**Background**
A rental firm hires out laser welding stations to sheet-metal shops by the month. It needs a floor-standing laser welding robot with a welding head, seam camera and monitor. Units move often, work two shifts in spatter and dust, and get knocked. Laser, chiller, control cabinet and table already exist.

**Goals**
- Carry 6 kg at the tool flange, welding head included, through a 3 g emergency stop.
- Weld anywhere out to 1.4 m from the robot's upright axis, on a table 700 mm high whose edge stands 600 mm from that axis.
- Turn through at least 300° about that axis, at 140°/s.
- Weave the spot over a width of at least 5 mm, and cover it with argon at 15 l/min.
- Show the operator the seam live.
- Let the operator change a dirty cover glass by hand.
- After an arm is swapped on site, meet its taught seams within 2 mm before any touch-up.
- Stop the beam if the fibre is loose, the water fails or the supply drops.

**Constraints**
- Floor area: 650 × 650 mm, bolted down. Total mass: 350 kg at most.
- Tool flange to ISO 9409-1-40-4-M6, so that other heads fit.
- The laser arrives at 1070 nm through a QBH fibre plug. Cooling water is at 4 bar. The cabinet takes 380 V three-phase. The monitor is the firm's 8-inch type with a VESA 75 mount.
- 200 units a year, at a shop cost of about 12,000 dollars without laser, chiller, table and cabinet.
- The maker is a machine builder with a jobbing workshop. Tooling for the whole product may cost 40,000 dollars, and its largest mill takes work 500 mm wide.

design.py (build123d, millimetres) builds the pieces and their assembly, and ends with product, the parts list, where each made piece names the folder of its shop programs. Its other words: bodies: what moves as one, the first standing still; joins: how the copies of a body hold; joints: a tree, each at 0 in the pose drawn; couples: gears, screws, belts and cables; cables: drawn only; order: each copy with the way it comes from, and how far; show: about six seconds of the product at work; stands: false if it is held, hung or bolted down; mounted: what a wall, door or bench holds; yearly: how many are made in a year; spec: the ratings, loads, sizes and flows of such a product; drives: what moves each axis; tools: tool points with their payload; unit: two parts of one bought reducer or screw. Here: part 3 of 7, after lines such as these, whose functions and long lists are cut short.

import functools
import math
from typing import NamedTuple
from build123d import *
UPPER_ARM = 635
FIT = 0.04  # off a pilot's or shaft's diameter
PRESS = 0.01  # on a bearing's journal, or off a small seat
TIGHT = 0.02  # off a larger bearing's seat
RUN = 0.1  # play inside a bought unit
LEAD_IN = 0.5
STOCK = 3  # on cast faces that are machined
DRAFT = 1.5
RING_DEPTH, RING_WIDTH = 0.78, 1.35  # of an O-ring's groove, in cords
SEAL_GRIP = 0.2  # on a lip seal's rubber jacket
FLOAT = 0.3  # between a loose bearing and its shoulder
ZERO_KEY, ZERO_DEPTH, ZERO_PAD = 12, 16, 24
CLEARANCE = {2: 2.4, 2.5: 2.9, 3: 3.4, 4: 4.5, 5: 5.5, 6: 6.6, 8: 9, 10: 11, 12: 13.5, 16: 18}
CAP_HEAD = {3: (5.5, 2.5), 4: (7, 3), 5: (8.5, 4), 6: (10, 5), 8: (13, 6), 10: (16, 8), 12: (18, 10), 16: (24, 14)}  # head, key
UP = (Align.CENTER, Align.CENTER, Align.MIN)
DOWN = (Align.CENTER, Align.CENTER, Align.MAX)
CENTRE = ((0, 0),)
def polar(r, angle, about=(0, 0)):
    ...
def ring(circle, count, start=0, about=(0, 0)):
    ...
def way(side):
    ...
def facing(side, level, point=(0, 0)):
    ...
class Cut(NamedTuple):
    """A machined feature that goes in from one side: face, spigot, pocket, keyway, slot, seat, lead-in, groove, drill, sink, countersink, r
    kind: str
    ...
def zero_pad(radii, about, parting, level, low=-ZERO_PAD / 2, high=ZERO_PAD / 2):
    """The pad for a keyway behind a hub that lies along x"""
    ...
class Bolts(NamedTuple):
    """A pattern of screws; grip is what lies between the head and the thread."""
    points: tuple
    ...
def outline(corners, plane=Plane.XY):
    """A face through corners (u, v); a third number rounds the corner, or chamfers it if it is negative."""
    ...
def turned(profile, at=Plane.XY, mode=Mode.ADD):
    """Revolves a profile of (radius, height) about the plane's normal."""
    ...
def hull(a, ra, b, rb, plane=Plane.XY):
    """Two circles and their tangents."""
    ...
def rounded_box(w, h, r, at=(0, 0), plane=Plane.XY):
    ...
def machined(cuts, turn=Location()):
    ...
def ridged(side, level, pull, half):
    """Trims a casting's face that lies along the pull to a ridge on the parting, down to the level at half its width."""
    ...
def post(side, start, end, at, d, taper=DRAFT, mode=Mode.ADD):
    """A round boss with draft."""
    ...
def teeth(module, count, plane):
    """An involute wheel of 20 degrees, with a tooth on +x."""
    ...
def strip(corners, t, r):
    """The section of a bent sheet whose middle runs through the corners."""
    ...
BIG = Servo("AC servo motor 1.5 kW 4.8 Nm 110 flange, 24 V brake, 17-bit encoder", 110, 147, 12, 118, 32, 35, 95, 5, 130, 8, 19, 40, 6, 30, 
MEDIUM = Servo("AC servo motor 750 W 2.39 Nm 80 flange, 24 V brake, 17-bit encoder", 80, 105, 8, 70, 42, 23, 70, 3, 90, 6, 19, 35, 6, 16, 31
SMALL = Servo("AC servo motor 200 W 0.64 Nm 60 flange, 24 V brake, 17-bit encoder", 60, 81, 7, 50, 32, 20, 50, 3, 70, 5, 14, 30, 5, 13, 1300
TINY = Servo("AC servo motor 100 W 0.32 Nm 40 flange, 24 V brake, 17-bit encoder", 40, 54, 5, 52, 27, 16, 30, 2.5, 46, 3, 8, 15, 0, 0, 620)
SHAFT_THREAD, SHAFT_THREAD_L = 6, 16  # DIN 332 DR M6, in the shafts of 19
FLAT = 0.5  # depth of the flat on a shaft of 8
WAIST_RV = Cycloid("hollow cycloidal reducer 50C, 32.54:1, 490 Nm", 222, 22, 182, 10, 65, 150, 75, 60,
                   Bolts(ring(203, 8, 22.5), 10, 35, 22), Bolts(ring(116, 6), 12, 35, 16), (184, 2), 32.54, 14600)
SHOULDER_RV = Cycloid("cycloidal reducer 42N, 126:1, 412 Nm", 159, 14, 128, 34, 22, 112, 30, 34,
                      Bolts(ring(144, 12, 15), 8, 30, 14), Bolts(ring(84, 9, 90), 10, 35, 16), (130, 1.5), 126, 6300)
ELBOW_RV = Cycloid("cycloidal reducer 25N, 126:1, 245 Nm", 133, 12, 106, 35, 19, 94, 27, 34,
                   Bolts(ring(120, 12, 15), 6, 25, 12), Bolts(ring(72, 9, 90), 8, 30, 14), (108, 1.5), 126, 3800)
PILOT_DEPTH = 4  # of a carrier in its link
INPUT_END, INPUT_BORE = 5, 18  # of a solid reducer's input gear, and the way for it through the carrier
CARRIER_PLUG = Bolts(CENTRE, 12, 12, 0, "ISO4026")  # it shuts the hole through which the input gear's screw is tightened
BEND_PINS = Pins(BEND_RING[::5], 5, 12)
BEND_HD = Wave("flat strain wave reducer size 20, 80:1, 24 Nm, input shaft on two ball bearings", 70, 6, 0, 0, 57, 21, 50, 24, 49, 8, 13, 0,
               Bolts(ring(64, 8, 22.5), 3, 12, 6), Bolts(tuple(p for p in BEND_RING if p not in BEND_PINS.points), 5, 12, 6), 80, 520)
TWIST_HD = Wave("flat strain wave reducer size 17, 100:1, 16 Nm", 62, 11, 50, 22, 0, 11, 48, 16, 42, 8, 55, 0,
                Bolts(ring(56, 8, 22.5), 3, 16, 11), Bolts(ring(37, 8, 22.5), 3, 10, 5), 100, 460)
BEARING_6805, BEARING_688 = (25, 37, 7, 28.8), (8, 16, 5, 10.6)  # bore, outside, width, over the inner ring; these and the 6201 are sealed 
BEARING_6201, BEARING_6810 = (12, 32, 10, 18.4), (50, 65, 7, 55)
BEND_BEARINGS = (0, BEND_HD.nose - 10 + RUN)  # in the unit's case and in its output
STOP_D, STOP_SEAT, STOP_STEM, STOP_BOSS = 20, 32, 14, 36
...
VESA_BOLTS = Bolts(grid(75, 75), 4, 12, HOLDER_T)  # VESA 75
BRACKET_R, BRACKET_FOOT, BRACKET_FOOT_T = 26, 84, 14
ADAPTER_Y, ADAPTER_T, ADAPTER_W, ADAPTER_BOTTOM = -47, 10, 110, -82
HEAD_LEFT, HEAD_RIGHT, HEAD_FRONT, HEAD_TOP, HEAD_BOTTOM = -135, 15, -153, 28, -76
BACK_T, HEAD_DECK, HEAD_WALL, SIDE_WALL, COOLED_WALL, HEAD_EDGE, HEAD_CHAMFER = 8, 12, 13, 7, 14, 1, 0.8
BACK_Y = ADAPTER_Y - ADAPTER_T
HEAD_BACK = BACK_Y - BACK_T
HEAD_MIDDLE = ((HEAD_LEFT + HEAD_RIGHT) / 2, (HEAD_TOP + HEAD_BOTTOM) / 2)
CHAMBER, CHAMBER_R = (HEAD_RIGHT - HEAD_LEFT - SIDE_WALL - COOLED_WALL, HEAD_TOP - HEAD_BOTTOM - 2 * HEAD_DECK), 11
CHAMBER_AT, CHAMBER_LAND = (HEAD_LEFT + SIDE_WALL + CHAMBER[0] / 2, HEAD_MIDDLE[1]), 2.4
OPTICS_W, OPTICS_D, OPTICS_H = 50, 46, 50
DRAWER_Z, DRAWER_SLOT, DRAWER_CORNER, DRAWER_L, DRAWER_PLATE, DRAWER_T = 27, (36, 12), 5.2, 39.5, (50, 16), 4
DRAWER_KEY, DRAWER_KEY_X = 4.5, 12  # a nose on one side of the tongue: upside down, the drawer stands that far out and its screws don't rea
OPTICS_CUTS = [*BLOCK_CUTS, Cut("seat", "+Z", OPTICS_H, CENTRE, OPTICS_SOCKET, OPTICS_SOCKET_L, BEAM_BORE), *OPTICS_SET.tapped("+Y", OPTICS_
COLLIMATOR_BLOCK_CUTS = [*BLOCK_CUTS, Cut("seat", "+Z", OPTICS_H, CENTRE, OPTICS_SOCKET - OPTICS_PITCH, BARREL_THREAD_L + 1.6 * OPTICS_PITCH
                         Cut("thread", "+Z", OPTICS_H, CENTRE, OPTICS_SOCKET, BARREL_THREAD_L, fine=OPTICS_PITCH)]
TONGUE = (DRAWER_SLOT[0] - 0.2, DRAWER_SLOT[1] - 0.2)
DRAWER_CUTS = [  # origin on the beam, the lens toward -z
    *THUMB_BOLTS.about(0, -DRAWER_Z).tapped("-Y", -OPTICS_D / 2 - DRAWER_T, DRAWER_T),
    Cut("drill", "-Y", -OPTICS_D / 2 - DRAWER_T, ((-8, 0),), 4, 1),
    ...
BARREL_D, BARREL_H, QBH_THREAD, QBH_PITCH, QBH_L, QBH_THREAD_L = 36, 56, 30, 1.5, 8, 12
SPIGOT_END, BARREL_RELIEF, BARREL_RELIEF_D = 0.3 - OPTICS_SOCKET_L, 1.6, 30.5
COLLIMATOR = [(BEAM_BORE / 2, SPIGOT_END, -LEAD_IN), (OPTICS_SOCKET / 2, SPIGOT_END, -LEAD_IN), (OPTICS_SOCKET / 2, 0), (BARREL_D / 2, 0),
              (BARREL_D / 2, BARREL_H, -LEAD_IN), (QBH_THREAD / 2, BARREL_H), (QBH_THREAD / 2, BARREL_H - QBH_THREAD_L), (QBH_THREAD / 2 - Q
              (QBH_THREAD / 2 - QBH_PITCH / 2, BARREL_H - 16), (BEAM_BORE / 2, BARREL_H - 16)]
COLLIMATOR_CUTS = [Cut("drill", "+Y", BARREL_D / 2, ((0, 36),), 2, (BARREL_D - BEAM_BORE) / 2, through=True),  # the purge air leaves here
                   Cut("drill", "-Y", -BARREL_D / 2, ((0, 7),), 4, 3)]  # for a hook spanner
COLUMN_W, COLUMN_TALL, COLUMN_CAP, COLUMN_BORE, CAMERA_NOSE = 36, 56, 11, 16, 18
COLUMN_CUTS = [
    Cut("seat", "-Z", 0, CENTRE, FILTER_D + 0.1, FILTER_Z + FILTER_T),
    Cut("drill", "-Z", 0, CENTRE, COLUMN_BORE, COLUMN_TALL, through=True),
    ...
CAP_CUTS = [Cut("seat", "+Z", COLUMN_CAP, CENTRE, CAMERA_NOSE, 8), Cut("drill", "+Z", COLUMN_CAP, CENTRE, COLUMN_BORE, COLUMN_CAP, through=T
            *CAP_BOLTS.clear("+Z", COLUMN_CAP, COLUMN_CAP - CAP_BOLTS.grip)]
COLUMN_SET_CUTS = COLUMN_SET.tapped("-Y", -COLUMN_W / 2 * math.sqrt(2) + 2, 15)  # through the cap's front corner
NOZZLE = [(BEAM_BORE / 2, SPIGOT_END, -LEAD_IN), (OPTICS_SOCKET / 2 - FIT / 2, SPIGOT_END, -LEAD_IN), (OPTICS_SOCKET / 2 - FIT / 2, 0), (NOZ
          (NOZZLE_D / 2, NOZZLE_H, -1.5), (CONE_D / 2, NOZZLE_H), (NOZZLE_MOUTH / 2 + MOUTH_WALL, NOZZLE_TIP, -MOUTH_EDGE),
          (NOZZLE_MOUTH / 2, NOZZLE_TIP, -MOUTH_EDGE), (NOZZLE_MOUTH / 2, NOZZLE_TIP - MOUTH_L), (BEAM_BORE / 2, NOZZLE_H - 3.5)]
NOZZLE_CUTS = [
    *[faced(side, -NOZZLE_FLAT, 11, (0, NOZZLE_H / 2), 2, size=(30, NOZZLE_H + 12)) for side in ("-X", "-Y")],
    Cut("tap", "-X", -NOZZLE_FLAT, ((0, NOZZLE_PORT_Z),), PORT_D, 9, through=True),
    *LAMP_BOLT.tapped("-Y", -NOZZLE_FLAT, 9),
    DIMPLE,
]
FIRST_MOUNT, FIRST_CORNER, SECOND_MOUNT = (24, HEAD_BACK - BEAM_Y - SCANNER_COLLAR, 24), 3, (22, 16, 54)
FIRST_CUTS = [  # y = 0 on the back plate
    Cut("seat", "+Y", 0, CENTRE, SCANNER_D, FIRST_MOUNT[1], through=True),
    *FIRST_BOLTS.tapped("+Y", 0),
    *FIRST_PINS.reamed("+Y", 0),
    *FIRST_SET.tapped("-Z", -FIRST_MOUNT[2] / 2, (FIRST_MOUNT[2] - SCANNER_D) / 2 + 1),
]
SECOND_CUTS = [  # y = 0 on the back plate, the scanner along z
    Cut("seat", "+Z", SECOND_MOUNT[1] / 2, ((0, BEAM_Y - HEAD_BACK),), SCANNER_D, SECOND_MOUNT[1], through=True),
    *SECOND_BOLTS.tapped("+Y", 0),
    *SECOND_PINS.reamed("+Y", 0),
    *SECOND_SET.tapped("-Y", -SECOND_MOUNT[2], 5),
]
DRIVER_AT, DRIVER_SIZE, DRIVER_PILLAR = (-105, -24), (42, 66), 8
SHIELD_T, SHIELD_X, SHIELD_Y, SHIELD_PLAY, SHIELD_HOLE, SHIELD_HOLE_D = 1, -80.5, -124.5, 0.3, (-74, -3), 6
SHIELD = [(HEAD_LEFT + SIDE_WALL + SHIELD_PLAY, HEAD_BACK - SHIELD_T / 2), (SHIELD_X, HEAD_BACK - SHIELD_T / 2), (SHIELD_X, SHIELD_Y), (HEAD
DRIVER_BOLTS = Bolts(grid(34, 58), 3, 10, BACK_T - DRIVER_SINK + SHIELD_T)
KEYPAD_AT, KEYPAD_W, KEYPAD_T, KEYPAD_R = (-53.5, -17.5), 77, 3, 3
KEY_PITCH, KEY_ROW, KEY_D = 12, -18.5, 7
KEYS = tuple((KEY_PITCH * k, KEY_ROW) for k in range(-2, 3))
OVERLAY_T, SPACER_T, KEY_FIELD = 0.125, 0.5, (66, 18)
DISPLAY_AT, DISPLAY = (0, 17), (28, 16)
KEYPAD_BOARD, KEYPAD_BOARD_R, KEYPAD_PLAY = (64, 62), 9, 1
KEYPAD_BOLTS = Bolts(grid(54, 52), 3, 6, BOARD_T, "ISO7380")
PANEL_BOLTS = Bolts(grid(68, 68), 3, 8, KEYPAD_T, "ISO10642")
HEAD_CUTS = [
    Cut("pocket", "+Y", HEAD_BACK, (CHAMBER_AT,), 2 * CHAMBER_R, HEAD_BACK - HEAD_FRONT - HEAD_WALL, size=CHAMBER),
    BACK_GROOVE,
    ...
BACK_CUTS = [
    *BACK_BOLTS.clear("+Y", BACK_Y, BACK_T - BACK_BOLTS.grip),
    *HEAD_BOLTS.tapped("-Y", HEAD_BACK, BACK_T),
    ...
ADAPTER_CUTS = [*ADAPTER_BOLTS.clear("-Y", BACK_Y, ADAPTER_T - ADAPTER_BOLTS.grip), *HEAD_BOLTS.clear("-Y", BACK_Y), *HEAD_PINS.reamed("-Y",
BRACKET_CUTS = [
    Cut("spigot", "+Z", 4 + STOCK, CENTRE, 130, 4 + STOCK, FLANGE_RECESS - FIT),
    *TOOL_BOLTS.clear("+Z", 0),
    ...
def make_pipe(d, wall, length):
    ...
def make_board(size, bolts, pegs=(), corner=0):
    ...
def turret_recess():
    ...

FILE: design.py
@functools.cache
def turret_casting():
    y, z = SHOULDER_AT
    with BuildPart() as drum:
        turned([(0, -8), (RIM_R, -8), (RIM_R, RIM_T, 4), (GEAR_DRUM_R + 1, GEAR_FLOOR + 2, 6), (GEAR_DRUM_R, TURRET_DECK - 8, 5), (0, TURRET_DECK - 1)])
        Cylinder(38, TURRET_DECK + 8, align=UP)
        ridged("-Z", -STOCK, "+X", RIM_R)
        ridged("+Z", TURRET_DECK + STOCK, "+X", 110)
    with BuildPart() as pad:
        extrude(hull((0, WAIST_MOTOR_AT[1]), 78, WAIST_MOTOR_AT, 76), TURRET_DECK + 8)
        ridged("-Z", 3, "+X", 110)
        ridged("+Z", TURRET_DECK + STOCK, "+X", 110)
    with BuildPart() as eye_boss:
        extrude(hull((0, y), 17, EYE_AT, 15.5, Plane.XY.offset(EYE_Z + 6)), -26)
        ridged("+Z", EYE_Z + STOCK, "+X", 30)
    with BuildPart() as neck:
        extrude(outline(NECK, Plane.YZ), NECK_HALF, both=True, taper=1)
        turned([(LIP_R, -1), (2 * LIP_R, -1), (2 * LIP_R, GEAR_FLOOR), (LIP_R, GEAR_FLOOR)], mode=Mode.SUBTRACT)
        add(turret_recess(), mode=Mode.SUBTRACT)
    with BuildPart() as turret:
        add(drum.part)
        add(pad.part)
        add(neck.part)
        extrude(rounded_box(30, 20, 4, (CLAMP_AT[1], 11), Plane.YZ), CLAMP_AT[0] - 14, taper=0.7)
        barrel = facing("+X", 0, SHOULDER_AT)
        turned([(0, BARREL_LEFT - STOCK), (BARREL_R - 2.2, BARREL_LEFT - STOCK), (BARREL_R - 1.8, BARREL_BAND - 1), (BARREL_R - 0.9, BARREL_BAND),
                (BARREL_R, 0), (BARREL_R - 1.1, BARREL_RIGHT, 2), (0, BARREL_RIGHT)], barrel)
        add(eye_boss.part)
        for stop, start in zip(SHOULDER_STOPS, (EAR_START, 0)):
            ear = hull(tuple((a + b) / 2 for a, b in zip(stop, SHOULDER_AT)), 26, stop, STOP_BOSS / 2 + 1, Plane.YZ.offset(start))
            extrude(ear, BARREL_LEFT - STOCK - start, taper=1)
            extrude(ear, 4, taper=10)
        zero_pad(SHOULDER_ZERO, SHOULDER_AT, 0, BARREL_LEFT - STOCK, low=-ZERO_PAD)
        for sign in (1, -1):
            extrude(outline(NECK_POCKET, Plane.YZ.offset(sign * (NECK_HALF + 0.5))), sign * (8 - NECK_HALF), taper=3, mode=Mode.SUBTRACT)
        cup = BARREL_R - BARREL_WALL
        turned([(0, SHOULDER_MOTOR_X + STOCK), (cup - 2, SHOULDER_MOTOR_X + STOCK), (cup, BARREL_RIGHT + 1), (0, BARREL_RIGHT + 1)], barrel, Mode.SUBTRACT)
        seat, floor = SHOULDER_RV.pilot / 2 - STOCK, SHOULDER_MOTOR_X - SHOULDER_WALL - STOCK
        turned([(0, BARREL_LEFT - 4), (seat, BARREL_LEFT - 4), (seat - 1, floor, 4), (44, floor, 3), (43, -12, 4), (0, -12)], barrel, Mode.SUBTRACT)
    return turret.part


@functools.cache
def turret_room():
    """Round the spur gears"""
    with BuildPart() as room:
        turned([(0, -10), (GEAR_ROOM_R, -10), (GEAR_ROOM_R, GEAR_ROOF, 5), (0, GEAR_ROOF)])
        turned([(0, GEAR_FLOOR), (54, GEAR_FLOOR, 5), (54, GEAR_ROOF, 5), (0, GEAR_ROOF)], facing("+Z", 0, WAIST_MOTOR_AT))
    return room.part


def make_turret():
    with BuildPart() as turret:
        add(turret_casting())
        add(turret_room(), mode=Mode.SUBTRACT)
        machined(TURRET_CUTS)
        for mouth_at, cuts in SHOULDER_PORTS:
            machined(cuts, mouth_at)
    return turret.part


def dog_outline():
    return rounded_box(*DOG_SIZE, 3)


def make_stop_dog():
    with BuildPart() as dog:
        extrude(dog_outline(), -DOG_H)
        machined(DOG_CUTS)
    return dog.part


def toothed(profile, module, count, start, face):
    """A turned blank, with teeth where it has their tip circle."""
    core = module * (count - 3) / 2
    extrude(teeth(module, count, Plane.XY.offset(start)), face)
    with Locations((0, 0, start)):
        Cylinder(core, face, align=UP, mode=Mode.SUBTRACT)
    turned([(core if r > module * count / 2 else r, *rest) for r, *rest in profile])


def make_gear(gear):
    with BuildPart() as wheel:
        toothed(gear.profile, gear.module, gear.count, 0, gear.face)
        Box(gear.key_top + KEYWAY_PLAY, gear.key, gear.face + gear.hub_l, align=(Align.MIN, Align.CENTER, Align.MIN), mode=Mode.SUBTRACT)
        machined(gear.cuts)
    return wheel.part


def make_waist_wheel():
    return make_gear(WAIST_WHEEL)


def make_waist_pinion():
    return make_gear(WAIST_PINION)


# ================================================================ upper arm
def beam_section(z, inset):
    (z0, *root), (z1, *tip) = BEAM[:2] if z < BEAM[1][0] else BEAM[1:]
    front, back, inner, outer = (a + (b - a) * (z - z0) / (z1 - z0) for a, b in zip(root, tip))
    front, back, inner, outer, r = front + inset, back - inset, inner - inset, outer + inset, ARM_CORNER - inset
    near, far = (abs(x - ARM_PARTING) * math.tan(math.radians(1.1)) for x in (inner, outer))
    return outline([(inner, front + near, r), (inner, back - near, r), (ARM_PARTING, back), (outer, back - far, r), (outer, front + far, r), (ARM_PARTING, front)], Plane.XY.offset(z))


@functools.cache
def upper_arm_casting():
    with BuildPart() as arm:
        loft([beam_section(z, 0) for z, *_ in BEAM], ruled=True)
        for z, inner, outer, _, r, _ in ARM_HUBS:
            turned([(0, outer - STOCK), (r - 1, outer - STOCK, r - ARM_COVER_D / 2 + 3), (r, ARM_PARTING), (r - 1, inner + STOCK), (0, inner + STOCK)], facing("+X", 0, (0, z)))
            post("-X", inner + STOCK, inner - PILOT_DEPTH - RELIEF, (0, z), RELIEF_D, 3, Mode.SUBTRACT)
        extrude(outline(LUG, Plane.YZ.offset(ROOT_IN - 5)), LUG_X - ROOT_IN + 5, taper=2)
        extrude(rounded_box(*LUG_PADS, 2, (0, LUG_PADS_Z), Plane.YZ.offset(ROOT_IN - 5)), LUG_X - ROOT_IN + 2, taper=2)
        post("+X", TIP_IN - 8, TIP_IN + STOCK, ARM_STOP, STOP_BOSS)
        for z, inner, radii in ARM_ZEROS:
            zero_pad(radii, (0, z), ARM_PARTING, inner + STOCK)
    return arm.part


@functools.cache
def upper_arm_room():
    """The cable way from hub to hub"""
    with BuildPart() as room:
        loft([beam_section(z, ARM_WALL) for z in (58, BEAM[1][0], ARM_ROOM_END)], ruled=True)
        inside, outside, rim = TIP_OUT + ARM_WALL, TIP_OUT - ARM_WALL, UPPER_ARM - TIP_R
        pad = outline([(inside, UPPER_ARM), (inside, rim), (outside, rim - ARM_PAD_RUN), (outside, UPPER_ARM)], Plane.XZ)
        extrude(pad, TIP_R, both=True, mode=Mode.SUBTRACT)
        for (z, _, outer, seat, r, _), t in zip(ARM_HUBS, (ROOT_RIM, TIP_RIM)):
            turned([(0, outer - STOCK), (ARM_CORED / 2, outer - STOCK), (ARM_CORED / 2, outer + t), (r - 8, outer + t, 6 if z else 12), (r - 8, seat - STOCK, 4), (0, seat - STOCK)], facing("+X", 0, (0, z)))
            post("+X", seat - STOCK, seat + RELIEF, (0, z), RELIEF_D, 3)
        post("+X", TIP_OUT + TIP_RIM, TIP_SEAT - STOCK, (ARM_WAY_Y, ARM_ROOM_END), ARM_WAY_D)
        post("-X", TIP_IN - 2, TIP_IN - STOP_SEAT - 10, ARM_STOP, STOP_BOSS - 2, mode=Mode.SUBTRACT)
    return room.part


def make_upper_arm():
    with BuildPart() as arm:
        add(upper_arm_casting())
        add(upper_arm_room(), mode=Mode.SUBTRACT)
        machined([*ARM_FIXING, *ARM_CUTS, *ARM_HOLES])
    return arm.part


def make_arm_cover():
    with BuildPart() as cover:
        with BuildSketch():
            Circle(ARM_COVER_D / 2)
            Circle(GLAND_D / 2 + 0.25, mode=Mode.SUBTRACT)
            with Locations(*ARM_COVER_BOLTS.points):
                Circle(CLEARANCE[ARM_COVER_BOLTS.size] / 2, mode=Mode.SUBTRACT)
        extrude(amount=ARM_COVER_T)
    return cover.part


# ================================================================ elbow
ALONG_Y = facing("+Y", 0)


def closed(profile):
    """A profile of (radius, height), shut along the axis."""
    return [(0, profile[0][1]), *profile, (0, profile[-1][1])]


def disc_outline(y):
    return hull((0, 0), HOUSING_R, ROLL_MOTOR_AT, LOBE_R, Plane.XZ.offset(-y))


def swelling(rows):
    """A smooth body along x through ellipses."""
    return Solid.make_loft([Wire([Edge.make_ellipse(half_z, half_y, Plane((x, y, z), x_dir=(0, 0, -1), z_dir=(1, 0, 0)))]) for x, y, z, half_y, half_z in rows])


@functools.cache
def elbow_housing_casting():
    with BuildPart() as cowl:
        add([swelling(COWL), swelling([COWL[-1], COWL_TIP[0]]), swelling(COWL_TIP)])
        extrude(rounded_box(MOTOR_BAY[0] + 2, MOTOR_BAY[1] + 2, 12, MOTOR_BAY_AT, Plane.YZ.offset(ELBOW_MOTOR_X + STOCK)), 70, taper=-1, mode=Mode.SUBTRACT)
    with BuildPart() as barrel:
        turned(closed(ROLL_BARREL), ALONG_Y)
        ridged("-Y", ROLL_FACE - STOCK, "+X", HOUSING_R)
    with BuildPart() as disc:
        extrude(disc_outline(DISC_BACK + 6), DISC_BACK - DISC_FRONT + 9)
        ridged("+Y", DISC_BACK + STOCK, "+X", HOUSING_R)
        ridged("-Y", DISC_FRONT, "+X", HOUSING_R)
    with BuildPart() as lugs:
        for angle, sign in ELBOW_LUGS:
            corners = [(ELBOW_NOSE_R - 13, 0, 0), (ELBOW_LUG_OUT, 0, 4), (ELBOW_LUG_OUT, sign * ELBOW_LUG_W, 14), (ELBOW_NOSE_R - 13, sign * ELBOW_LUG_W, 0)]
            lug = outline([(*polar(v, angle + 90, polar(u, angle, ELBOW_AT)), r) for u, v, r in corners], Plane.YZ)
            extrude(lug, ELBOW_LUG_X, taper=1)
            extrude(lug, 4, taper=10)
        turned(closed([(ELBOW_LUG_IN + 0.5, ELBOW_LUG_X), (ELBOW_LUG_IN, ELBOW_FACE - STOCK, 2)]), facing("+X", 0, ELBOW_AT), Mode.SUBTRACT)
    with BuildPart() as housing:
        add(barrel.part)
        add(disc.part)
        add(cowl.part)
        extrude(hull((0, 0), 49, ROLL_MOTOR_AT, LOBE_R - 1, Plane.XZ.offset(-DISC_FRONT - 2)), DISC_FRONT - 40)
        turned(closed([(ELBOW_R - 1, ELBOW_FACE - STOCK), (ELBOW_R, 0), (ELBOW_R - 0.6, ELBOW_STEP, 8), (ELBOW_NOSE_R, ELBOW_STEP + 12, 8), (ELBOW_NOSE_R - 0.5, ELBOW_MOTOR_X + STOCK)]), facing("+X", 0, ELBOW_AT))
        extrude(outline(WEB, Plane.YZ), WEB_HALF, both=True, taper=4)
        pad = [(PAD_FRONT - 1, 30), (PAD_BACK, 30), (PAD_BACK, PAD_Z + 4, 3), (PAD_FRONT - 1, PAD_Z + 4, 3)]
        extrude(outline(pad, Plane.YZ), PAD_HALF, both=True, taper=1)
        extrude(rounded_box(*HOLDER_BOSS, 6, HOLDER_BOSS_AT, Plane.YZ), HOLDER_X - STOCK, taper=1)
        post("+X", 30, ELBOW_CLIP_X + STOCK, ELBOW_CLIP, 18)
        add(lugs.part)
        zero_pad(ELBOW_ZERO, ELBOW_AT, 0, ELBOW_FACE - STOCK, high=ZERO_PAD + 2)
    return housing.part


@functools.cache
def roll_room():
    """Round the roll shaft"""
    with BuildPart() as room:
        turned(closed(ROLL_ROOM), ALONG_Y)
        extrude(rounded_box(2 * PAD_HALF - 18, PAD_BACK - PAD_FRONT - 18, 6, (0, (PAD_FRONT + PAD_BACK) / 2)), PAD_Z - 12)
        add(swelling(COWL_ROOM))
        turned(closed([(ELBOW_R - 5, -ELBOW_R), (ELBOW_R - 5, ELBOW_STEP), (ELBOW_NOSE_R - 5, ELBOW_MOTOR_X + 10)]), facing("+X", 0, ELBOW_AT), Mode.SUBTRACT)
    return room.part


@functools.cache
def elbow_room():
    """The grease room between motor and reducer"""
    r, floor = ELBOW_RV.pilot / 2 - STOCK, ELBOW_MOTOR_X - ELBOW_WALL
    with BuildPart() as room:
        turned(closed([(r, ELBOW_FACE - STOCK), (r, ELBOW_FACE + 26, 4), (57, ELBOW_FACE + 33, 4), (57, ELBOW_STEP - 6, 8), (50, floor - 6, 4), (50, floor, 1), (22, floor), (22, ELBOW_MOTOR_X + STOCK)]), facing("+X", 0, ELBOW_AT))
    return room.part


def make_elbow_housing():
    with BuildPart() as housing:
        add(elbow_housing_casting())
        add(roll_room(), mode=Mode.SUBTRACT)
        add(elbow_room(), mode=Mode.SUBTRACT)
        machined([*ELBOW_CUTS, *ELBOW_HOLES])
        for mouth_at, cuts in ELBOW_PORTS:
            machined(cuts, mouth_at)
    return housing.part


def make_gear_cover():
    with BuildPart() as cover:
        extrude(disc_outline(GEAR_COVER_T), GEAR_COVER_T)
        machined([*GEAR_COVER_CUTS, *GEAR_COVER_HOLES])
    return cover.part


def make_turned(profile, cuts=()):
    with BuildPart() as piece:
        turned(profile)
        machined(cuts)
    return piece.part


def make_nose_ring():
    return make_turned(NOSE_RING, [*NOSE_CUTS, *NOSE_HOLES])


def make_forearm_hub():
    return make_turned(HUB, HUB_CUTS + HUB_HOLES)


def make_roll_shaft():
    with BuildPart() as shaft:
        toothed(ROLL_SHAFT, ROLL_MODULE, ROLL_WHEEL_Z, ROLL_TEETH[0], ROLL_TEETH[1] - ROLL_TEETH[0])
        machined(ROLL_SHAFT_CUTS)
    return shaft.part


def make_roll_pinion():
    return make_gear(ROLL_PINION)

def make_roll_tube():
    return make_turned(ROLL_TUBE_PROFILE)


BOX_STEP = PAD_FRONT + BOX_RELIEF  # behind the bends, sides and floor meet
BOX_FLOOR = [(BOX_HALF, BOX_STEP), (BOX_HALF, BOX_FOOT + 3), (BOX_TAB, BOX_FOOT + 3), (BOX_TAB, BOX_BACK)]
BOX_SIDE = [(PAD_FRONT, PAD_Z + BOX_RELIEF), (BOX_STEP, PAD_Z + BOX_RELIEF), (BOX_STEP, BOX_SKIRT), (BOX_FOOT, BOX_SKIRT), (BOX_FOOT, BOX_SKIRT + 3), (BOX_RIDGE, BOX_TOP), (PAD_FRONT, BOX_TOP)]


def make_elbow_box():
    front, side = PAD_FRONT + SHEET_T / 2, BOX_HALF - SHEET_T / 2
    with BuildPart() as box:
        extrude(outline(strip([(-side, BOX_BACK), (-side, front), (side, front), (side, BOX_BACK)], SHEET_T, SHEET_R), Plane.XY.offset(PAD_Z)), BOX_TOP - PAD_Z)
        extrude(outline(BOX_SIDE, Plane.YZ), BOX_HALF, both=True, mode=Mode.INTERSECT)
        floor = strip([(front, PAD_Z + 2 * BOX_RELIEF), (front, PAD_Z + SHEET_T / 2), (BOX_STEP, PAD_Z + SHEET_T / 2)], SHEET_T, SHEET_R)
        extrude(outline(floor, Plane.YZ), BOX_HALF - BOX_RELIEF, both=True)
        extrude(outline(BOX_FLOOR + [(-x, y) for x, y in BOX_FLOOR[::-1]], Plane.XY.offset(PAD_Z)), SHEET_T)
        machined([*BOX_BOLTS.clear("+Z", PAD_Z + SHEET_T), Cut("drill", "-Y", PAD_FRONT, (BOX_GLAND,), PLUG_HOLE, SHEET_T, through=True),
                  Cut("drill", "+Z", PAD_Z + SHEET_T, BOX_LID_BOLTS.points, CLINCH_HOLE, SHEET_T, through=True),
                  Cut("drill", "-X", -BOX_HALF, BOX_OUTLETS, PLUG_HOLE, SHEET_T, through=True)])
    return box.part


def make_box_lid():
    with BuildPart() as lid:
        extrude(outline(strip(BOX_LID, SHEET_T, SHEET_R), Plane.YZ), BOX_TAB, both=True)
        extrude(outline(strip([*BOX_LID[:2], polar(LID_RELIEF, 180 - BOX_SLOPE, BOX_LID[2])], SHEET_T, SHEET_R), Plane.YZ), BOX_HALF, both=True)
        machined(BOX_LID_BOLTS.clear("+Z", PAD_Z + 2 * SHEET_T))
    return lid.part


HOLDER_END = MONITOR_AT[0] - HOLDER_PLATE / 2
HOLDER = [(HOLDER_END, HOLDER_Y + HOLDER_T / 2), (HOLDER_X - HOLDER_T / 2, HOLDER_Y + HOLDER_T / 2), (HOLDER_X - HOLDER_T / 2, HOLDER_LEG)]
HOLDER_FACE = [(0, HOLDER_NECK[0]), (0, HOLDER_NECK[1]), (-80, HOLDER_NECK[1]), (HOLDER_END + HOLDER_PLATE, MONITOR_AT[1] + HOLDER_PLATE / 2), (HOLDER_END, MONITOR_AT[1] + HOLDER_PLATE / 2, 5),
               (HOLDER_END, MONITOR_AT[1] - HOLDER_PLATE / 2, 5), (HOLDER_END + HOLDER_PLATE, MONITOR_AT[1] - HOLDER_PLATE / 2), (-80, HOLDER_NECK[0])]


def make_monitor_holder():
    with BuildPart() as holder:
        extrude(outline(strip(HOLDER, HOLDER_T, HOLDER_R)), BOX_TOP)
        extrude(outline(HOLDER_FACE, Plane.XZ), HOLDER_LEG, both=True, mode=Mode.INTERSECT)
        machined([*HOLDER_BOLTS.clear("-X", HOLDER_X - HOLDER_T), *VESA_BOLTS.about(*MONITOR_AT).clear("+Y", HOLDER_Y + HOLDER_T)])
    return holder.part


# ================================================================ forearm
@functools.cache
def forearm_tube_casting():
    with BuildPart() as tube:
        turned(closed(TUBE))
        ridged("-Z", -STOCK, "+X", HUB_R)
        ridged("+Z", TUBE_L + SPIGOT_L + 2, "+X", BULGE_R)
    return tube.part


def forearm_tube_room():
    return make_turned(closed(TUBE_ROOM))


def make_forearm_tube():
    with BuildPart() as tube:
        add(forearm_tube_casting())
        add(forearm_tube_room(), mode=Mode.SUBTRACT)
        seat = TUBE_L - FORK_BOLTS.grip
        turned([(BACK_FACE_R, seat), (BACK_FACE_R, seat - BACK_FACE_W), (HUB_R, seat - BACK_FACE_W), (HUB_R, seat)], mode=Mode.SUBTRACT)
        machined(TUBE_CUTS)
    return tube.part


def fork_section(y, half, top, corner):
    """A rounded box across the fork, whose sides lean in from the parting."""
    lean = (top - corner) * math.tan(math.radians(DRAFT))
    return outline([(half, 0), (half - lean, top, corner), (lean - half, top, corner), (-half, 0), (lean - half, -top, corner), (half - lean, -top, corner)], Plane.XZ.offset(-y))


def fork_blend(box, r):
    """From the box's section to the round neck, level at both ends."""
    sections = []
    for k in range(7):
        f = (k / 6) ** 2 * (3 - 2 * k / 6)
        sections.append(fork_section(FORK_BLEND[0] + (FORK_BLEND[1] - FORK_BLEND[0]) * k / 6, *(a + (b - a) * f for a, b in zip(box, (r, r, r - 0.5)))))
    return sections


@functools.cache
def fork_casting():
    with BuildPart() as cheek:
        extrude(hull((0, 0), CHEEK_R, (CHEEK_L, 0), CHEEK_R, Plane.YZ.offset(CHEEK_IN - 2)), CHEEK_OUT - CHEEK_IN + 8)
        ridged("+X", CHEEK_OUT + STOCK, "+Z", CHEEK_R)
        ridged("-X", CHEEK_IN + 0.7, "+Z", CHEEK_R)
    with BuildPart() as neck:
        turned(closed([(TUBE_R - 0.3, FORK_BLEND[1] - 12), *BULGE[1:]]), ALONG_Y)
        ridged("+Y", FORK_BACK + STOCK, "+Z", BULGE_R)
    with BuildPart() as fork:
        extrude(fork_section(FORK_BLEND[0], FORK_HALF, FORK_TOP, FORK_CORNER), FORK_BLEND[0] - THROAT_Y + 1, dir=(0, -1, 0))
        front = [(FORK_BACK, FORK_TOP + 8), (THROAT_Y + 1, FORK_TOP + 1, THROAT_R), (THROAT_Y, 0)]
        extrude(outline(front + [(y, -z, *r) for y, z, *r in front[-2::-1]], Plane.YZ), FORK_HALF + 1, both=True, mode=Mode.INTERSECT)
        loft(fork_blend((FORK_HALF, FORK_TOP, FORK_CORNER), TUBE_R + 0.3))
        add(neck.part)
        add(cheek.part)
        add(mirror(cheek.part, Plane.YZ, mode=Mode.PRIVATE))
        extrude(rounded_box(LID_SIZE[0] + 3, LID_SIZE[1] + 3, 6, LID_AT, Plane.XY.offset(FORK_TOP - 4)), LID_Z + STOCK - FORK_TOP + 4, taper=3)
    return fork.part


@functools.cache
def fork_room():
    """Round the wrist motors and through the neck"""
    with BuildPart() as room:
        extrude(fork_section(FORK_BLEND[0], ROOM_HALF, ROOM_TOP, 6), FORK_BLEND[0] - THROAT_Y, dir=(0, -1, 0))
        front = [(FORK_BACK, ROOM_TOP + 4), (92, ROOM_TOP + 4), (78.5, 23, 2)]
        extrude(outline(front + [(y, -z, *r) for y, z, *r in front[::-1]], Plane.YZ), FORK_HALF, both=True, mode=Mode.INTERSECT)
        loft(fork_blend((ROOM_HALF, ROOM_TOP, 6), TUBE_BORE_R + 0.3))
        turned(closed([(TUBE_BORE_R, FORK_BLEND[1] - 12), (TUBE_BORE_R, FORK_BACK + 36)]), ALONG_Y)
        extrude(rounded_box(*LID_WINDOW, LID_WINDOW_R, LID_AT), LID_Z + STOCK)
    return room.part


def make_fork():
    with BuildPart() as fork:
        add(fork_casting())
        add(fork_room(), mode=Mode.SUBTRACT)
        machined(FORK_CUTS)
    return fork.part


def cover_hollow():
    with BuildSketch(Plane.YZ) as hollow:
        with Locations((CHEEK_L / 2, 0)):
            SlotCenterToCenter(CHEEK_L, 2 * (CHEEK_R - COVER_WALL))
        with Locations(*COVER_BOLTS.points):
            Circle(8, mode=Mode.SUBTRACT)
        fillet([v for v in hollow.vertices() if min(math.dist((v.X, v.Y), p) for p in COVER_BOLTS.points) < 8.1 and abs(v.Y) > CHEEK_R - COVER_WALL - 0.1 and v.X < CHEEK_L], 3.3)
    return hollow.sketch


def make_fork_cover():
    with BuildPart() as cover:
        extrude(hull((0, 0), CHEEK_R, (CHEEK_L, 0), CHEEK_R, Plane.YZ), COVER_T)
        fillet(cover.edges().group_by(Axis.X)[-1], COVER_EDGE)
        extrude(cover_hollow(), COVER_T - COVER_FLOOR, mode=Mode.SUBTRACT)
        machined(COVER_CUTS)
    return cover.part


def make_name_plate():
    with BuildPart() as plate:
        with BuildSketch():
            with Locations((CHEEK_L / 2, 0)):
                SlotCenterToCenter(CHEEK_L, 2 * NAME_R)
            with Locations(*NAME_BOLTS.points):
                Circle(CLEARANCE[NAME_BOLTS.size] / 2, mode=Mode.SUBTRACT)
        extrude(amount=NAME_T)
    return plate.part


def make_fork_lid():
    with BuildPart() as lid:
        with BuildSketch():
            RectangleRounded(*LID_SIZE, 4)
            with Locations(*LID_BOLTS.points, *VALVE_BOLTS.about(*VALVE_AT).points):
                Circle(CLEARANCE[4] / 2, mode=Mode.SUBTRACT)
        extrude(amount=LID_T)
    return lid.part


MOTOR_PLATE_CUTS = TINY_BOLTS.tapped("+Z", MOTOR_PLATE_T, MOTOR_PLATE_T)


def make_motor_plate():
    with BuildPart() as plate:
        with BuildSketch():
            RectangleRounded(MOTOR_PLATE, MOTOR_PLATE, 6)
            RectangleRounded(13, 66, 5)
            Circle(TINY.pilot / 2 + 0.15, mode=Mode.SUBTRACT)
            with Locations(*MOTOR_PLATE_BOLTS.points):
                SlotCenterToCenter(2 * TENSION, CLEARANCE[MOTOR_PLATE_BOLTS.size], mode=Mode.SUBTRACT)
        extrude(amount=MOTOR_PLATE_T)
        machined(MOTOR_PLATE_CUTS)
    return plate.part


# ================================================================ wrist
def make_wrist_body():
    with BuildPart() as body:
        with BuildSketch(Plane.XY.offset(WRIST_BOTTOM)):
            RectangleRounded(2 * WRIST_HALF, WRIST_DEEP, WRIST_CORNER)
        extrude(amount=WRIST_TOP - WRIST_BOTTOM)
        with BuildSketch(Plane.XY.offset(TWIST_SEAT)):
            Circle(WRIST_NECK_R)
        extrude(amount=WRIST_BOTTOM - TWIST_SEAT)
        machined([*WRIST_CUTS, *WRIST_HOLES])
    return body.part


def wrist_lid_outline():
    return rounded_box(*WRIST_LID, -WRIST_LID_CORNER)


def make_wrist_lid():
    with BuildPart() as lid:
        extrude(wrist_lid_outline(), WRIST_LID_T)
        machined(WRIST_LID_CUTS)
    return lid.part


def make_bevel_sleeve():
    return make_turned(SLEEVE, SLEEVE_CUTS)


def make_cross_shaft():
    return make_turned(CROSS_SHAFT, CROSS_CUTS)


def make_support_cap():
    return make_turned(SUPPORT_CAP, SUPPORT_CUTS)


def make_tool_flange():
    return make_turned(TOOL_FLANGE, FLANGE_CUTS)


# ================================================================ welding head
def bracket_plan():
    with BuildSketch(Plane.XY.offset(-TOOL_BOLTS.grip)) as plan:
        Circle(BRACKET_R)
        Rectangle(2 * BRACKET_R, -ADAPTER_Y, align=(Align.CENTER, Align.MAX))
        with Locations((0, ADAPTER_Y)):
            Rectangle(BRACKET_FOOT, BRACKET_FOOT_T, align=(Align.CENTER, Align.MIN))
        fillet([v for v in plan.vertices() if abs(abs(v.X) - BRACKET_R) < 0.01 and v.Y < -1], 8.5)
    return plan.sketch


def make_head_bracket():
    with BuildPart() as bracket:
        extrude(bracket_plan(), TOOL_BOLTS.grip + 4)
        machined(BRACKET_CUTS)
    return bracket.part


def adapter_outline():
    return rounded_box(ADAPTER_W, HEAD_TOP - ADAPTER_BOTTOM, HEAD_EDGE, (0, (HEAD_TOP + ADAPTER_BOTTOM) / 2), Plane.XZ.offset(-ADAPTER_Y))


def make_adapter_plate():
    with BuildPart() as plate:
        extrude(adapter_outline(), ADAPTER_T)
        machined(ADAPTER_CUTS)
    return plate.part


def head_outline(y):
    return rounded_box(HEAD_RIGHT - HEAD_LEFT, HEAD_TOP - HEAD_BOTTOM, HEAD_EDGE, HEAD_MIDDLE, Plane.XZ.offset(-y))


def make_back_plate():
    with BuildPart() as plate:
        extrude(head_outline(BACK_Y), BACK_T)
        machined(BACK_CUTS)
    return plate.part


def make_head_box():
    with BuildPart() as box:
        extrude(head_outline(HEAD_BACK), HEAD_BACK - HEAD_FRONT)
        chamfer(box.edges().group_by(Axis.Y)[0], HEAD_CHAMFER)
        machined(HEAD_CUTS)
    return box.part


def first_outline():
    return rounded_box(*FIRST_MOUNT[::2], FIRST_CORNER, plane=Plane.XZ)


def make_first_mount():
    with BuildPart() as mount:
        extrude(first_outline(), FIRST_MOUNT[1])
        machined(FIRST_CUTS)
    return mount.part


def make_second_mount():
    with BuildPart() as mount:
        Box(SECOND_MOUNT[0], SECOND_MOUNT[2], SECOND_MOUNT[1], align=(Align.CENTER, Align.MAX, Align.CENTER))
        machined(SECOND_CUTS)
    return mount.part


def make_beam_shield():
    with BuildPart() as shield:
        extrude(outline(strip(SHIELD, SHIELD_T, SHIELD_T), Plane.XY.offset(CHAMBER_AT[1])), CHAMBER[1] / 2, both=True)
        extrude(rounded_box(*(v - 2 * SHIELD_PLAY for v in CHAMBER), CHAMBER_R, CHAMBER_AT, Plane.XZ), -HEAD_FRONT, mode=Mode.INTERSECT)
        machined([*DRIVER_BOLTS.about(*DRIVER_AT).clear("+Y", HEAD_BACK), Cut("drill", "+X", SHIELD_X + SHIELD_T / 2, (SHIELD_HOLE,), SHIELD_HOLE_D, SHIELD_T, through=True)])
    return shield.part


def optics_outline():
    return rounded_box(OPTICS_W, OPTICS_D, HEAD_EDGE)


def make_block(cuts):
    with BuildPart() as block:
        extrude(optics_outline(), OPTICS_H)
        machined(cuts)
    return block.part


def make_optics_block():
    return make_block(OPTICS_CUTS)


def make_collimator_block():
    return make_block(COLLIMATOR_BLOCK_CUTS)


def drawer_front():
    return rounded_box(*DRAWER_PLATE, HEAD_EDGE, plane=Plane.XZ.offset(OPTICS_D / 2))


def drawer_tongue():
    return rounded_box(*TONGUE, DRAWER_CORNER, plane=Plane.XZ.offset(OPTICS_D / 2))


def drawer_key():
    return rounded_box(TONGUE[1], TONGUE[1], DRAWER_CORNER, (DRAWER_KEY_X, 0), Plane.XZ.offset(OPTICS_D / 2))


def make_drawer():
    with BuildPart() as drawer:
        extrude(drawer_front(), DRAWER_T)
        extrude(drawer_tongue(), -DRAWER_L)
        extrude(drawer_key(), -DRAWER_L - DRAWER_KEY)
        machined(DRAWER_CUTS)
    return drawer.part


def make_collimator_barrel():
    with BuildPart() as barrel:
        turned(COLLIMATOR)
        turned([(BARREL_RELIEF_D / 2, 0), (BARREL_RELIEF_D / 2, -BARREL_RELIEF), (BARREL_D / 2, -BARREL_RELIEF), (BARREL_D / 2, 0)], mode=Mode.SUBTRACT)
        machined(COLLIMATOR_CUTS)
    return barrel.part


def make_nozzle():
    return make_turned(NOZZLE, NOZZLE_CUTS)


def column_plan():
    with BuildSketch() as plan:
        Rectangle(COLUMN_W, COLUMN_W)
        chamfer(plan.vertices(), 2 * math.sqrt(2))
    return plan.sketch


def make_camera_column():
    with BuildPart() as column:
        extrude(column_plan(), COLUMN_TALL)
        machined(COLUMN_CUTS)
    return column.part


def make_column_cap():
    with BuildPart() as cap:
        extrude(column_plan(), COLUMN_CAP)
        machined(CAP_CUTS)
        machined(COLUMN_SET_CUTS, Rot(0, 0, 45))
    return cap.part

KEYPAD_CUTS = [Cut("drill", "+Z", KEYPAD_T, KEYPAD_BOLTS.points, STANDOFF_D, KEYPAD_T, through=True), *PANEL_BOLTS.clear("+Z", KEYPAD_T)]


def make_keypad_panel():
    with BuildPart() as panel:
        with BuildSketch():
            RectangleRounded(KEYPAD_W, KEYPAD_W, KEYPAD_R)
            with Locations(*KEYS):
                Circle(KEY_D / 2 + 0.3, mode=Mode.SUBTRACT)
            with Locations(DISPLAY_AT):
                RectangleRounded(DISPLAY[0] + 0.6, DISPLAY[1] + 0.6, 1, mode=Mode.SUBTRACT)
        extrude(amount=KEYPAD_T)
        machined(KEYPAD_CUTS)
    return panel.part


def make_keypad_spacer():
    with BuildPart() as spacer:
        with BuildSketch():
            RectangleRounded(KEYPAD_W, KEYPAD_W, KEYPAD_R)
            with Locations((0, KEY_ROW)):
                RectangleRounded(*KEY_FIELD, 6, mode=Mode.SUBTRACT)
            with Locations(DISPLAY_AT):
                RectangleRounded(*DISPLAY, 1, mode=Mode.SUBTRACT)
        extrude(amount=SPACER_T)
    return spacer.part


def make_keypad_overlay():
    with BuildPart() as overlay:
        with BuildSketch():
            RectangleRounded(KEYPAD_W, KEYPAD_W, KEYPAD_R)
        extrude(amount=OVERLAY_T)
    return overlay.part


def make_keypad_board():
    return make_board(KEYPAD_BOARD, KEYPAD_BOLTS, corner=KEYPAD_BOARD_R)


# ================================================================ bought: motors and reducers
def motor_section(motor, z, relieved=True):
    with BuildSketch(Plane.XY.offset(z)) as section:
        Rectangle(motor.side, motor.side)
        Circle(motor.corner / 2, mode=Mode.INTERSECT)
        if relieved:
            room = CAP_HEAD[motor.screw][0] / 2 + 0.75
            with PolarLocations(motor.circle / 2 + room, 4, 45):
                SlotCenterToCenter(2 * room, 2 * room, mode=Mode.SUBTRACT)
    return section.sketch


def motor_plug(motor, z, start, end):
    """A socket on the +y side, with its keyed plug and coupling nut."""
    r, length = motor.plug / 2, end - start
    turned(closed([(r - 2, -3), (r - 2, 0.2 * length), (r, 0.2 * length), (r, 0.55 * length), (r - 1.5, 0.55 * length), (r - 1.5, 0.8 * length), (r - 0.5, 0.8 * length), (r - 0.5, length, -1.5)]), facing("+Y", start, (0, z)))


def plug_tips(motor):
    """Where the power lead and the encoder lead leave the motor."""
    reach = motor.side / 2 + (2.2 if motor is BIG else 1.1) * motor.plug
    return (0, reach, -0.68 * motor.stator if motor is BIG else 10 - motor.stator), (0, reach - 0.5 * motor.plug * (motor is BIG), -motor.stator - motor.brake - motor.cap / 2)


@functools.cache
def make_stator(motor):
    journal = motor.shaft / 2 + 1 + RUN / 2
    with BuildPart() as stator:
        extrude(motor_section(motor, 0, False), -motor.flange)
        extrude(motor_section(motor, -motor.flange), motor.flange - motor.stator)
        turned(closed([(motor.pilot / 2 - FIT / 2, 0), (motor.pilot / 2 - FIT / 2, motor.pilot_h, -LEAD_IN)]))
        gap = motor.side / 4 + 0.5
        turned(closed([(journal, -motor.stator), (journal, 5 - motor.stator), (gap, 5 - motor.stator), (gap, -motor.flange - 2), (journal, -motor.flange - 2), (journal, motor.pilot_h)]), mode=Mode.SUBTRACT)
        machined(motor.bolts(0).clear("+Z", 0))
        if motor.plug:
            _, reach, z = plug_tips(motor)[0]
            motor_plug(motor, z, motor.side / 2, reach)
    return stator.part


def shaft_key(r, width, start, end):
    """A parallel key in a shaft of that radius, toward +x."""
    extrude(rounded_box(width - FIT, end - start, width / 2 - 0.1, (0, (start + end) / 2), Plane.YZ.offset(r - 1)), 1 + 0.4 * width)


def shaft_flat(r, start, end):
    with Locations((r - FLAT, 0, start)):
        Box(r, 2 * r, end - start, align=(Align.MIN, Align.CENTER, Align.MIN), mode=Mode.SUBTRACT)


def shaft_thread(motor):
    return [Cut("tap", "+Z", motor.shaft_l, CENTRE, SHAFT_THREAD, SHAFT_THREAD_L)] if motor in (BIG, MEDIUM) else []


def screw_heads(points, z, size):
    """Heads of a bought unit's own screws, on a face that looks toward -z."""
    for p in points:
        turned(closed([(CAP_HEAD[size][0] / 2, 0), (CAP_HEAD[size][0] / 2, size, -0.3)]), facing("-Z", z, p))
    machined([Cut("sink", "-Z", z - size, points, CAP_HEAD[size][1], size / 2)])


@functools.cache
def make_rotor(motor):
    r, journal, magnets = motor.shaft / 2 - 0.01, motor.shaft / 2 + 1, motor.side / 4
    collar = motor.pilot_h + (1.5 if motor is TINY else 1 if motor is SMALL else 2)
    with BuildPart() as rotor:
        turned(closed([(journal, -motor.stator - motor.brake - 4), (journal, 5 + RUN - motor.stator), (magnets, 5 + RUN - motor.stator), (magnets, -motor.flange - 2 - RUN),
                       (journal, -motor.flange - 2 - RUN), (journal, collar), (r, collar), (r, motor.shaft_l, -LEAD_IN)]))
        if motor.key:
            shaft_key(r, motor.key, collar + 1, motor.shaft_l - 2)
        else:
            shaft_flat(motor.shaft / 2, collar + 1, motor.shaft_l)
        machined(shaft_thread(motor))
    return rotor.part


@functools.cache
def make_brake(motor):
    with BuildPart() as brake:
        extrude(motor_section(motor, -motor.stator), -motor.brake)
        with Locations((0, 0, -motor.stator)):
            Cylinder(motor.shaft / 2 + 1.5, motor.brake, align=DOWN, mode=Mode.SUBTRACT)
        if motor is BIG:  # the tie screws of the end shield
            screw_heads(ring(100, 4, 45), -motor.stator - motor.brake, 5)
    return brake.part


@functools.cache
def make_encoder(motor):
    top, r = -motor.stator - motor.brake, motor.side * (0.39 if motor is BIG else 0.47)
    with BuildPart() as encoder:
        turned(closed([(r, top - motor.cap, motor.cap / 4), (r, top)]))
        with Locations((0, 0, top)):
            Cylinder(motor.shaft / 2 + 1.5, 5, align=DOWN, mode=Mode.SUBTRACT)
        if motor.plug:
            screws_at, floor = ring(2 * r - 7, 4, 45), top - motor.cap / 2  # the cap's screws stand in flutes
            machined([Cut("sink", "-Z", top - motor.cap, screws_at, 10, motor.cap / 2)])
            screw_heads(screws_at, floor, 3)
            _, reach, z = plug_tips(motor)[1]
            motor_plug(motor, z, r, reach)
    return encoder.part


def make_cycloid_case(unit):
    inner, seal, groove = unit.carrier / 2 + RUN / 2, unit.carrier / 2 + 4.5, unit.o_ring[0] / 2 - 0.25
    cord = unit.o_ring[1]
    with BuildPart() as case:
        turned([(inner, -unit.back), (unit.pilot / 2 - FIT / 2, -unit.back, -1), (unit.pilot / 2 - FIT / 2, 0), (groove, 0), (groove, RING_DEPTH * cord), (groove + RING_WIDTH * cord, RING_DEPTH * cord), (groove + RING_WIDTH * cord, 0),
                (unit.flange / 2, 0, -LEAD_IN), (unit.flange / 2, unit.flange_t, -LEAD_IN), (unit.pilot / 2, unit.flange_t), (unit.pilot / 2, unit.nose), (seal, unit.nose), (seal, unit.nose - 6), (inner, unit.nose - 6)])
        machined(unit.case_bolts.clear("+Z", unit.flange_t))
    return case.part


def make_cycloid_carrier(unit):
    r, bore = unit.carrier / 2 - FIT / 2, unit.bore / 2 + RUN / 2
    hollow = [(bore, unit.out), (bore, 55 + RUN), (39, 55 + RUN), (39, 40 - RUN), (bore, 40 - RUN), (bore, -unit.back)] if unit is WAIST_RV else [
        (CARRIER_PLUG.size / 2, unit.out), (CARRIER_PLUG.size / 2, 13), (INPUT_BORE / 2 + RUN / 2, 13), (INPUT_BORE / 2 + RUN / 2, -12), (bore, -12), (bore, -unit.back)]
    with BuildPart() as carrier:
        turned([(r, -unit.back), (r, unit.out, -1), *hollow])
        machined(unit.out_bolts.tapped("+Z", unit.out))
    return carrier.part


def make_centre_gear():
    """The hollow input of the waist reducer, with a shoulder and a key for the wheel, and above it a journal for the bearing in the turret's roof."""
    r, shoulder = WAIST_RV.bore / 2 - 0.01, WAIST_WHEEL.face + WAIST_WHEEL.hub_l - WHEEL_TOP
    with BuildPart() as gear:
        journal, top = BEARING_6810[0] / 2 + PRESS / 2, GEAR_ROOF + BEARING_6810[2]
        turned([(23, -top), (journal, -top, -LEAD_IN), (journal, -GEAR_ROOF), (27, -GEAR_ROOF), (27, -WHEEL_TOP - 1), (r, -WHEEL_TOP - 1, -LEAD_IN), (r, shoulder),
                (35, shoulder), (35, -WAIST_RV.back - RUN), (r, -WAIST_RV.back - RUN), (r, 40), (38, 40), (38, 55), (23, 55)])
        shaft_key(r, WAIST_WHEEL.key, 2 - WHEEL_TOP, shoulder - 1)
    return gear.part


def make_cycloid_input(motor, reach):
    """The input gear, bored, keyed and drilled for the motor whose face lies that far behind the flange."""
    start, floor = motor.pilot_h + 2 - reach, motor.shaft_l + 1 - reach
    with BuildPart() as gear:
        turned([(motor.shaft / 2, start, -LEAD_IN), (16, start, -LEAD_IN), (16, floor + 4), (INPUT_BORE / 2, floor + 4), (INPUT_BORE / 2, INPUT_END),
                (CLEARANCE[SHAFT_THREAD] / 2, INPUT_END), (CLEARANCE[SHAFT_THREAD] / 2, floor), (motor.shaft / 2, floor)])
        with Locations((0, 0, start)):
            Box(motor.shaft / 2 + 0.4 * motor.key + KEYWAY_PLAY, motor.key, floor - start, align=(Align.MIN, Align.CENTER, Align.MIN), mode=Mode.SUBTRACT)
    return gear.part


def bend_bearing_seat(k):
    with Locations((0, 0, BEND_BEARINGS[k])):
        Cylinder(BEARING_688[1] / 2, BEARING_688[2] + k * FLOAT, align=UP, mode=Mode.SUBTRACT)


def make_wave_case(unit):
    """Circular spline and outer race."""
    hole, spline, race = unit.shaft / 2 + RUN / 2, unit.spline / 2 + RUN, unit.nose - 10
    rear = [(unit.rear / 2 - FIT / 2, -unit.back, -LEAD_IN), (unit.rear / 2 - FIT / 2, 0)] if unit.rear else []
    front = [(unit.front / 2 - FIT / 2, unit.flange_t), (unit.front / 2 - FIT / 2, unit.nose, -LEAD_IN)] if unit.front else []
    with BuildPart() as case:
        turned([(hole, -unit.back), *rear, (unit.flange / 2, 0), (unit.flange / 2, unit.flange_t), *front,
                (unit.output / 2 + RUN / 2, unit.nose), (unit.output / 2 + RUN / 2, race), (spline, race), (spline, 2 - unit.back), (hole, 2 - unit.back)])
        if unit is BEND_HD:
            turned(closed([(11, 0), (11, BEARING_688[2])]))
            bend_bearing_seat(0)
        machined(unit.case_bolts.clear("+Z", unit.flange_t))
    return case.part


def make_flexspline(unit):
    """The flexible cup on the inner race, which is the output."""
    r, spline, race = unit.output / 2 - FIT / 2, unit.spline / 2, unit.nose - 10 + RUN
    pilot = [(6 - FIT / 2, unit.out), (6 - FIT / 2, unit.out + 3, -LEAD_IN), (0, unit.out + 3)] if unit is TWIST_HD else [(unit.bore / 2, unit.out)]
    with BuildPart() as cup:
        turned([(spline - 0.6, 3 - unit.back), (spline, 3 - unit.back), (spline, race), (r, race), (r, unit.out, -LEAD_IN), *pilot, (unit.bore / 2, race), (spline - 0.6, race)])
        machined(unit.out_bolts.tapped("+Z", unit.out))
        if unit is BEND_HD:
            bend_bearing_seat(1)
            machined(BEND_PINS.reamed("+Z", unit.out))
    return cup.part


def make_wave_generator(unit):
    r, cam, back = unit.shaft / 2 - 0.01, unit.spline / 2 - 0.6 - RUN, 2 + RUN - unit.back
    shoulder = {TWIST_HD: TWIST_SEAT + MITRE_BACK, BEND_HD: BEND_SEAT + BEND_HD.flange_t - PULLEY_X}.get(unit)
    with BuildPart() as generator:
        if unit is BEND_HD:
            hub, end = BEARING_688[2] + FLOAT, BEND_BEARINGS[1] + BEARING_688[2]
            turned(closed([(r, -unit.shaft_l, -LEAD_IN), (r, shoulder), (5, shoulder), (5, 0), (r, 0), (r, BEARING_688[2]), (5, BEARING_688[2]), (5, hub), (12, hub), (12, back), (cam, back),
                           (cam, back + 8), (5, back + 8), (5, BEND_BEARINGS[1]), (r, BEND_BEARINGS[1]), (r, end)]))
        else:
            journal, seat = BEARING_6201[0] / 2 + PRESS / 2, TWIST_SEAT - TWIST_BEARING_Z
            collar = [(r, shoulder), (journal, shoulder, -LEAD_IN), (journal, seat), (8.5, seat), (8.5, -unit.back - RUN), (r, -unit.back - RUN)] if shoulder else []
            turned([(unit.bore / 2, -unit.shaft_l), (r, -unit.shaft_l, -LEAD_IN), *collar, (r, back), (cam, back), (cam, back + 8), (unit.bore / 2, back + 8)])
        if unit.bore:
            shaft_key(r, ROLL_KEY, 3 - unit.shaft_l, 14 - unit.shaft_l)
        else:
            shaft_flat(unit.shaft / 2, -unit.shaft_l, shoulder - 1)
    return generator.part


def make_lip_seal(shaft, outer, width, grip=SEAL_GRIP):
    """Lip and jacket are drawn free, inside what they press on."""
    r, big, lip = shaft / 2, (outer + grip) / 2, shaft / 2 - 0.55
    return make_turned([(r + 0.8, 0), (big, 0, -0.3), (big, width), (r + 0.8, width), (lip, width / 2 + 0.5), (lip, width / 2 - 0.5)])


def make_tube_grommet(d, wall):
    """It is stretched over a cable tube's end, which is z = 0"""
    r, bore = d / 2, d / 2 - wall - 0.25
    return make_turned([(0.975 * r, -4), (r + 1.5, -4), (r + 1.5, 3, 1.2), (bore, 3, 1.5), (bore, 0), (0.975 * r, 0)])


def make_cycloid_seal(unit):
    return make_lip_seal(unit.carrier - FIT, unit.carrier + 9, 6, 0)


def make_o_ring(bore, cord):
    with BuildPart() as o_ring:
        Torus((bore + cord) / 2, cord / 2)
    return o_ring.part


def make_laid_ring(cut):
    """An O-ring as it lies in that groove."""
    path = (facing(cut.side, cut.level - way(cut.side) * cut.depth / 2, cut.points[0]) * cut.line(0)).outer_wire()
    with BuildPart() as o_ring:
        with BuildSketch(Plane(path @ 0, z_dir=path % 0)):
            Circle(cut.depth / RING_DEPTH / 2)
        sweep(path=path)
    return o_ring.part


def make_roll_bush():
    """z = 0 under its flange."""
    (bore, outer, length), (flange, t) = ROLL_BUSH, BUSH_FLANGE
    return make_turned([(bore / 2 + RUN, -t, -0.5), (flange / 2, -t), (flange / 2, 0), (outer / 2 + 2 * TIGHT, 0), (outer / 2 + 2 * TIGHT, length), (bore / 2 + RUN, length)])


def make_lead_grommet(hole, wall, bore):
    """z = 0 on the wall's outer face."""
    r = hole / 2 + 0.3
    return make_turned([(bore / 2, -wall), (r, -wall), (r, 0), (r + 1.5, 0), (r + 1.5, 1.5, 0.6), (bore / 2, 1.5)])


@functools.cache
def make_inner_ring(bearing):
    return make_pipe(bearing[3], (bearing[3] - bearing[0]) / 2, bearing[2])


@functools.cache
def make_outer_ring(bearing):
    return make_pipe(bearing[1], (bearing[1] - bearing[3] - RUN) / 2, bearing[2])


PULLEY_SET = Bolts(((0, PULLEY_W / 2),), 3, 6, 0, "ISO4026")
MITRE_SET = Bolts(((0, MITRE_SCREW_Z),), 3, 5, 0, "ISO4026")


def make_pulley():
    with BuildPart() as pulley:
        with BuildSketch(Plane.XY.offset(1)):
            Circle(PULLEY_R)
            with PolarLocations(PULLEY_R - 0.25, PULLEY_Z):
                Circle(0.95, mode=Mode.SUBTRACT)
        extrude(amount=PULLEY_W - 2)
        with Locations((0, 0, 0), (0, 0, PULLEY_W - 1)):
            Cylinder(PULLEY_R + 2, 1, align=UP)
        Cylinder(TINY.shaft / 2, PULLEY_W, align=UP, mode=Mode.SUBTRACT)
        machined(PULLEY_SET.tapped("+X", PULLEY_R, PULLEY_R - 3))
    return pulley.part


def make_belt(span):
    with BuildPart() as belt:
        extrude(hull((0, 0), PULLEY_R + BELT_T, (span, 0), PULLEY_R + BELT_T), BELT_W)
        extrude(hull((0, 0), PULLEY_R + 0.02, (span, 0), PULLEY_R + 0.02), BELT_W, mode=Mode.SUBTRACT)
    return belt.part
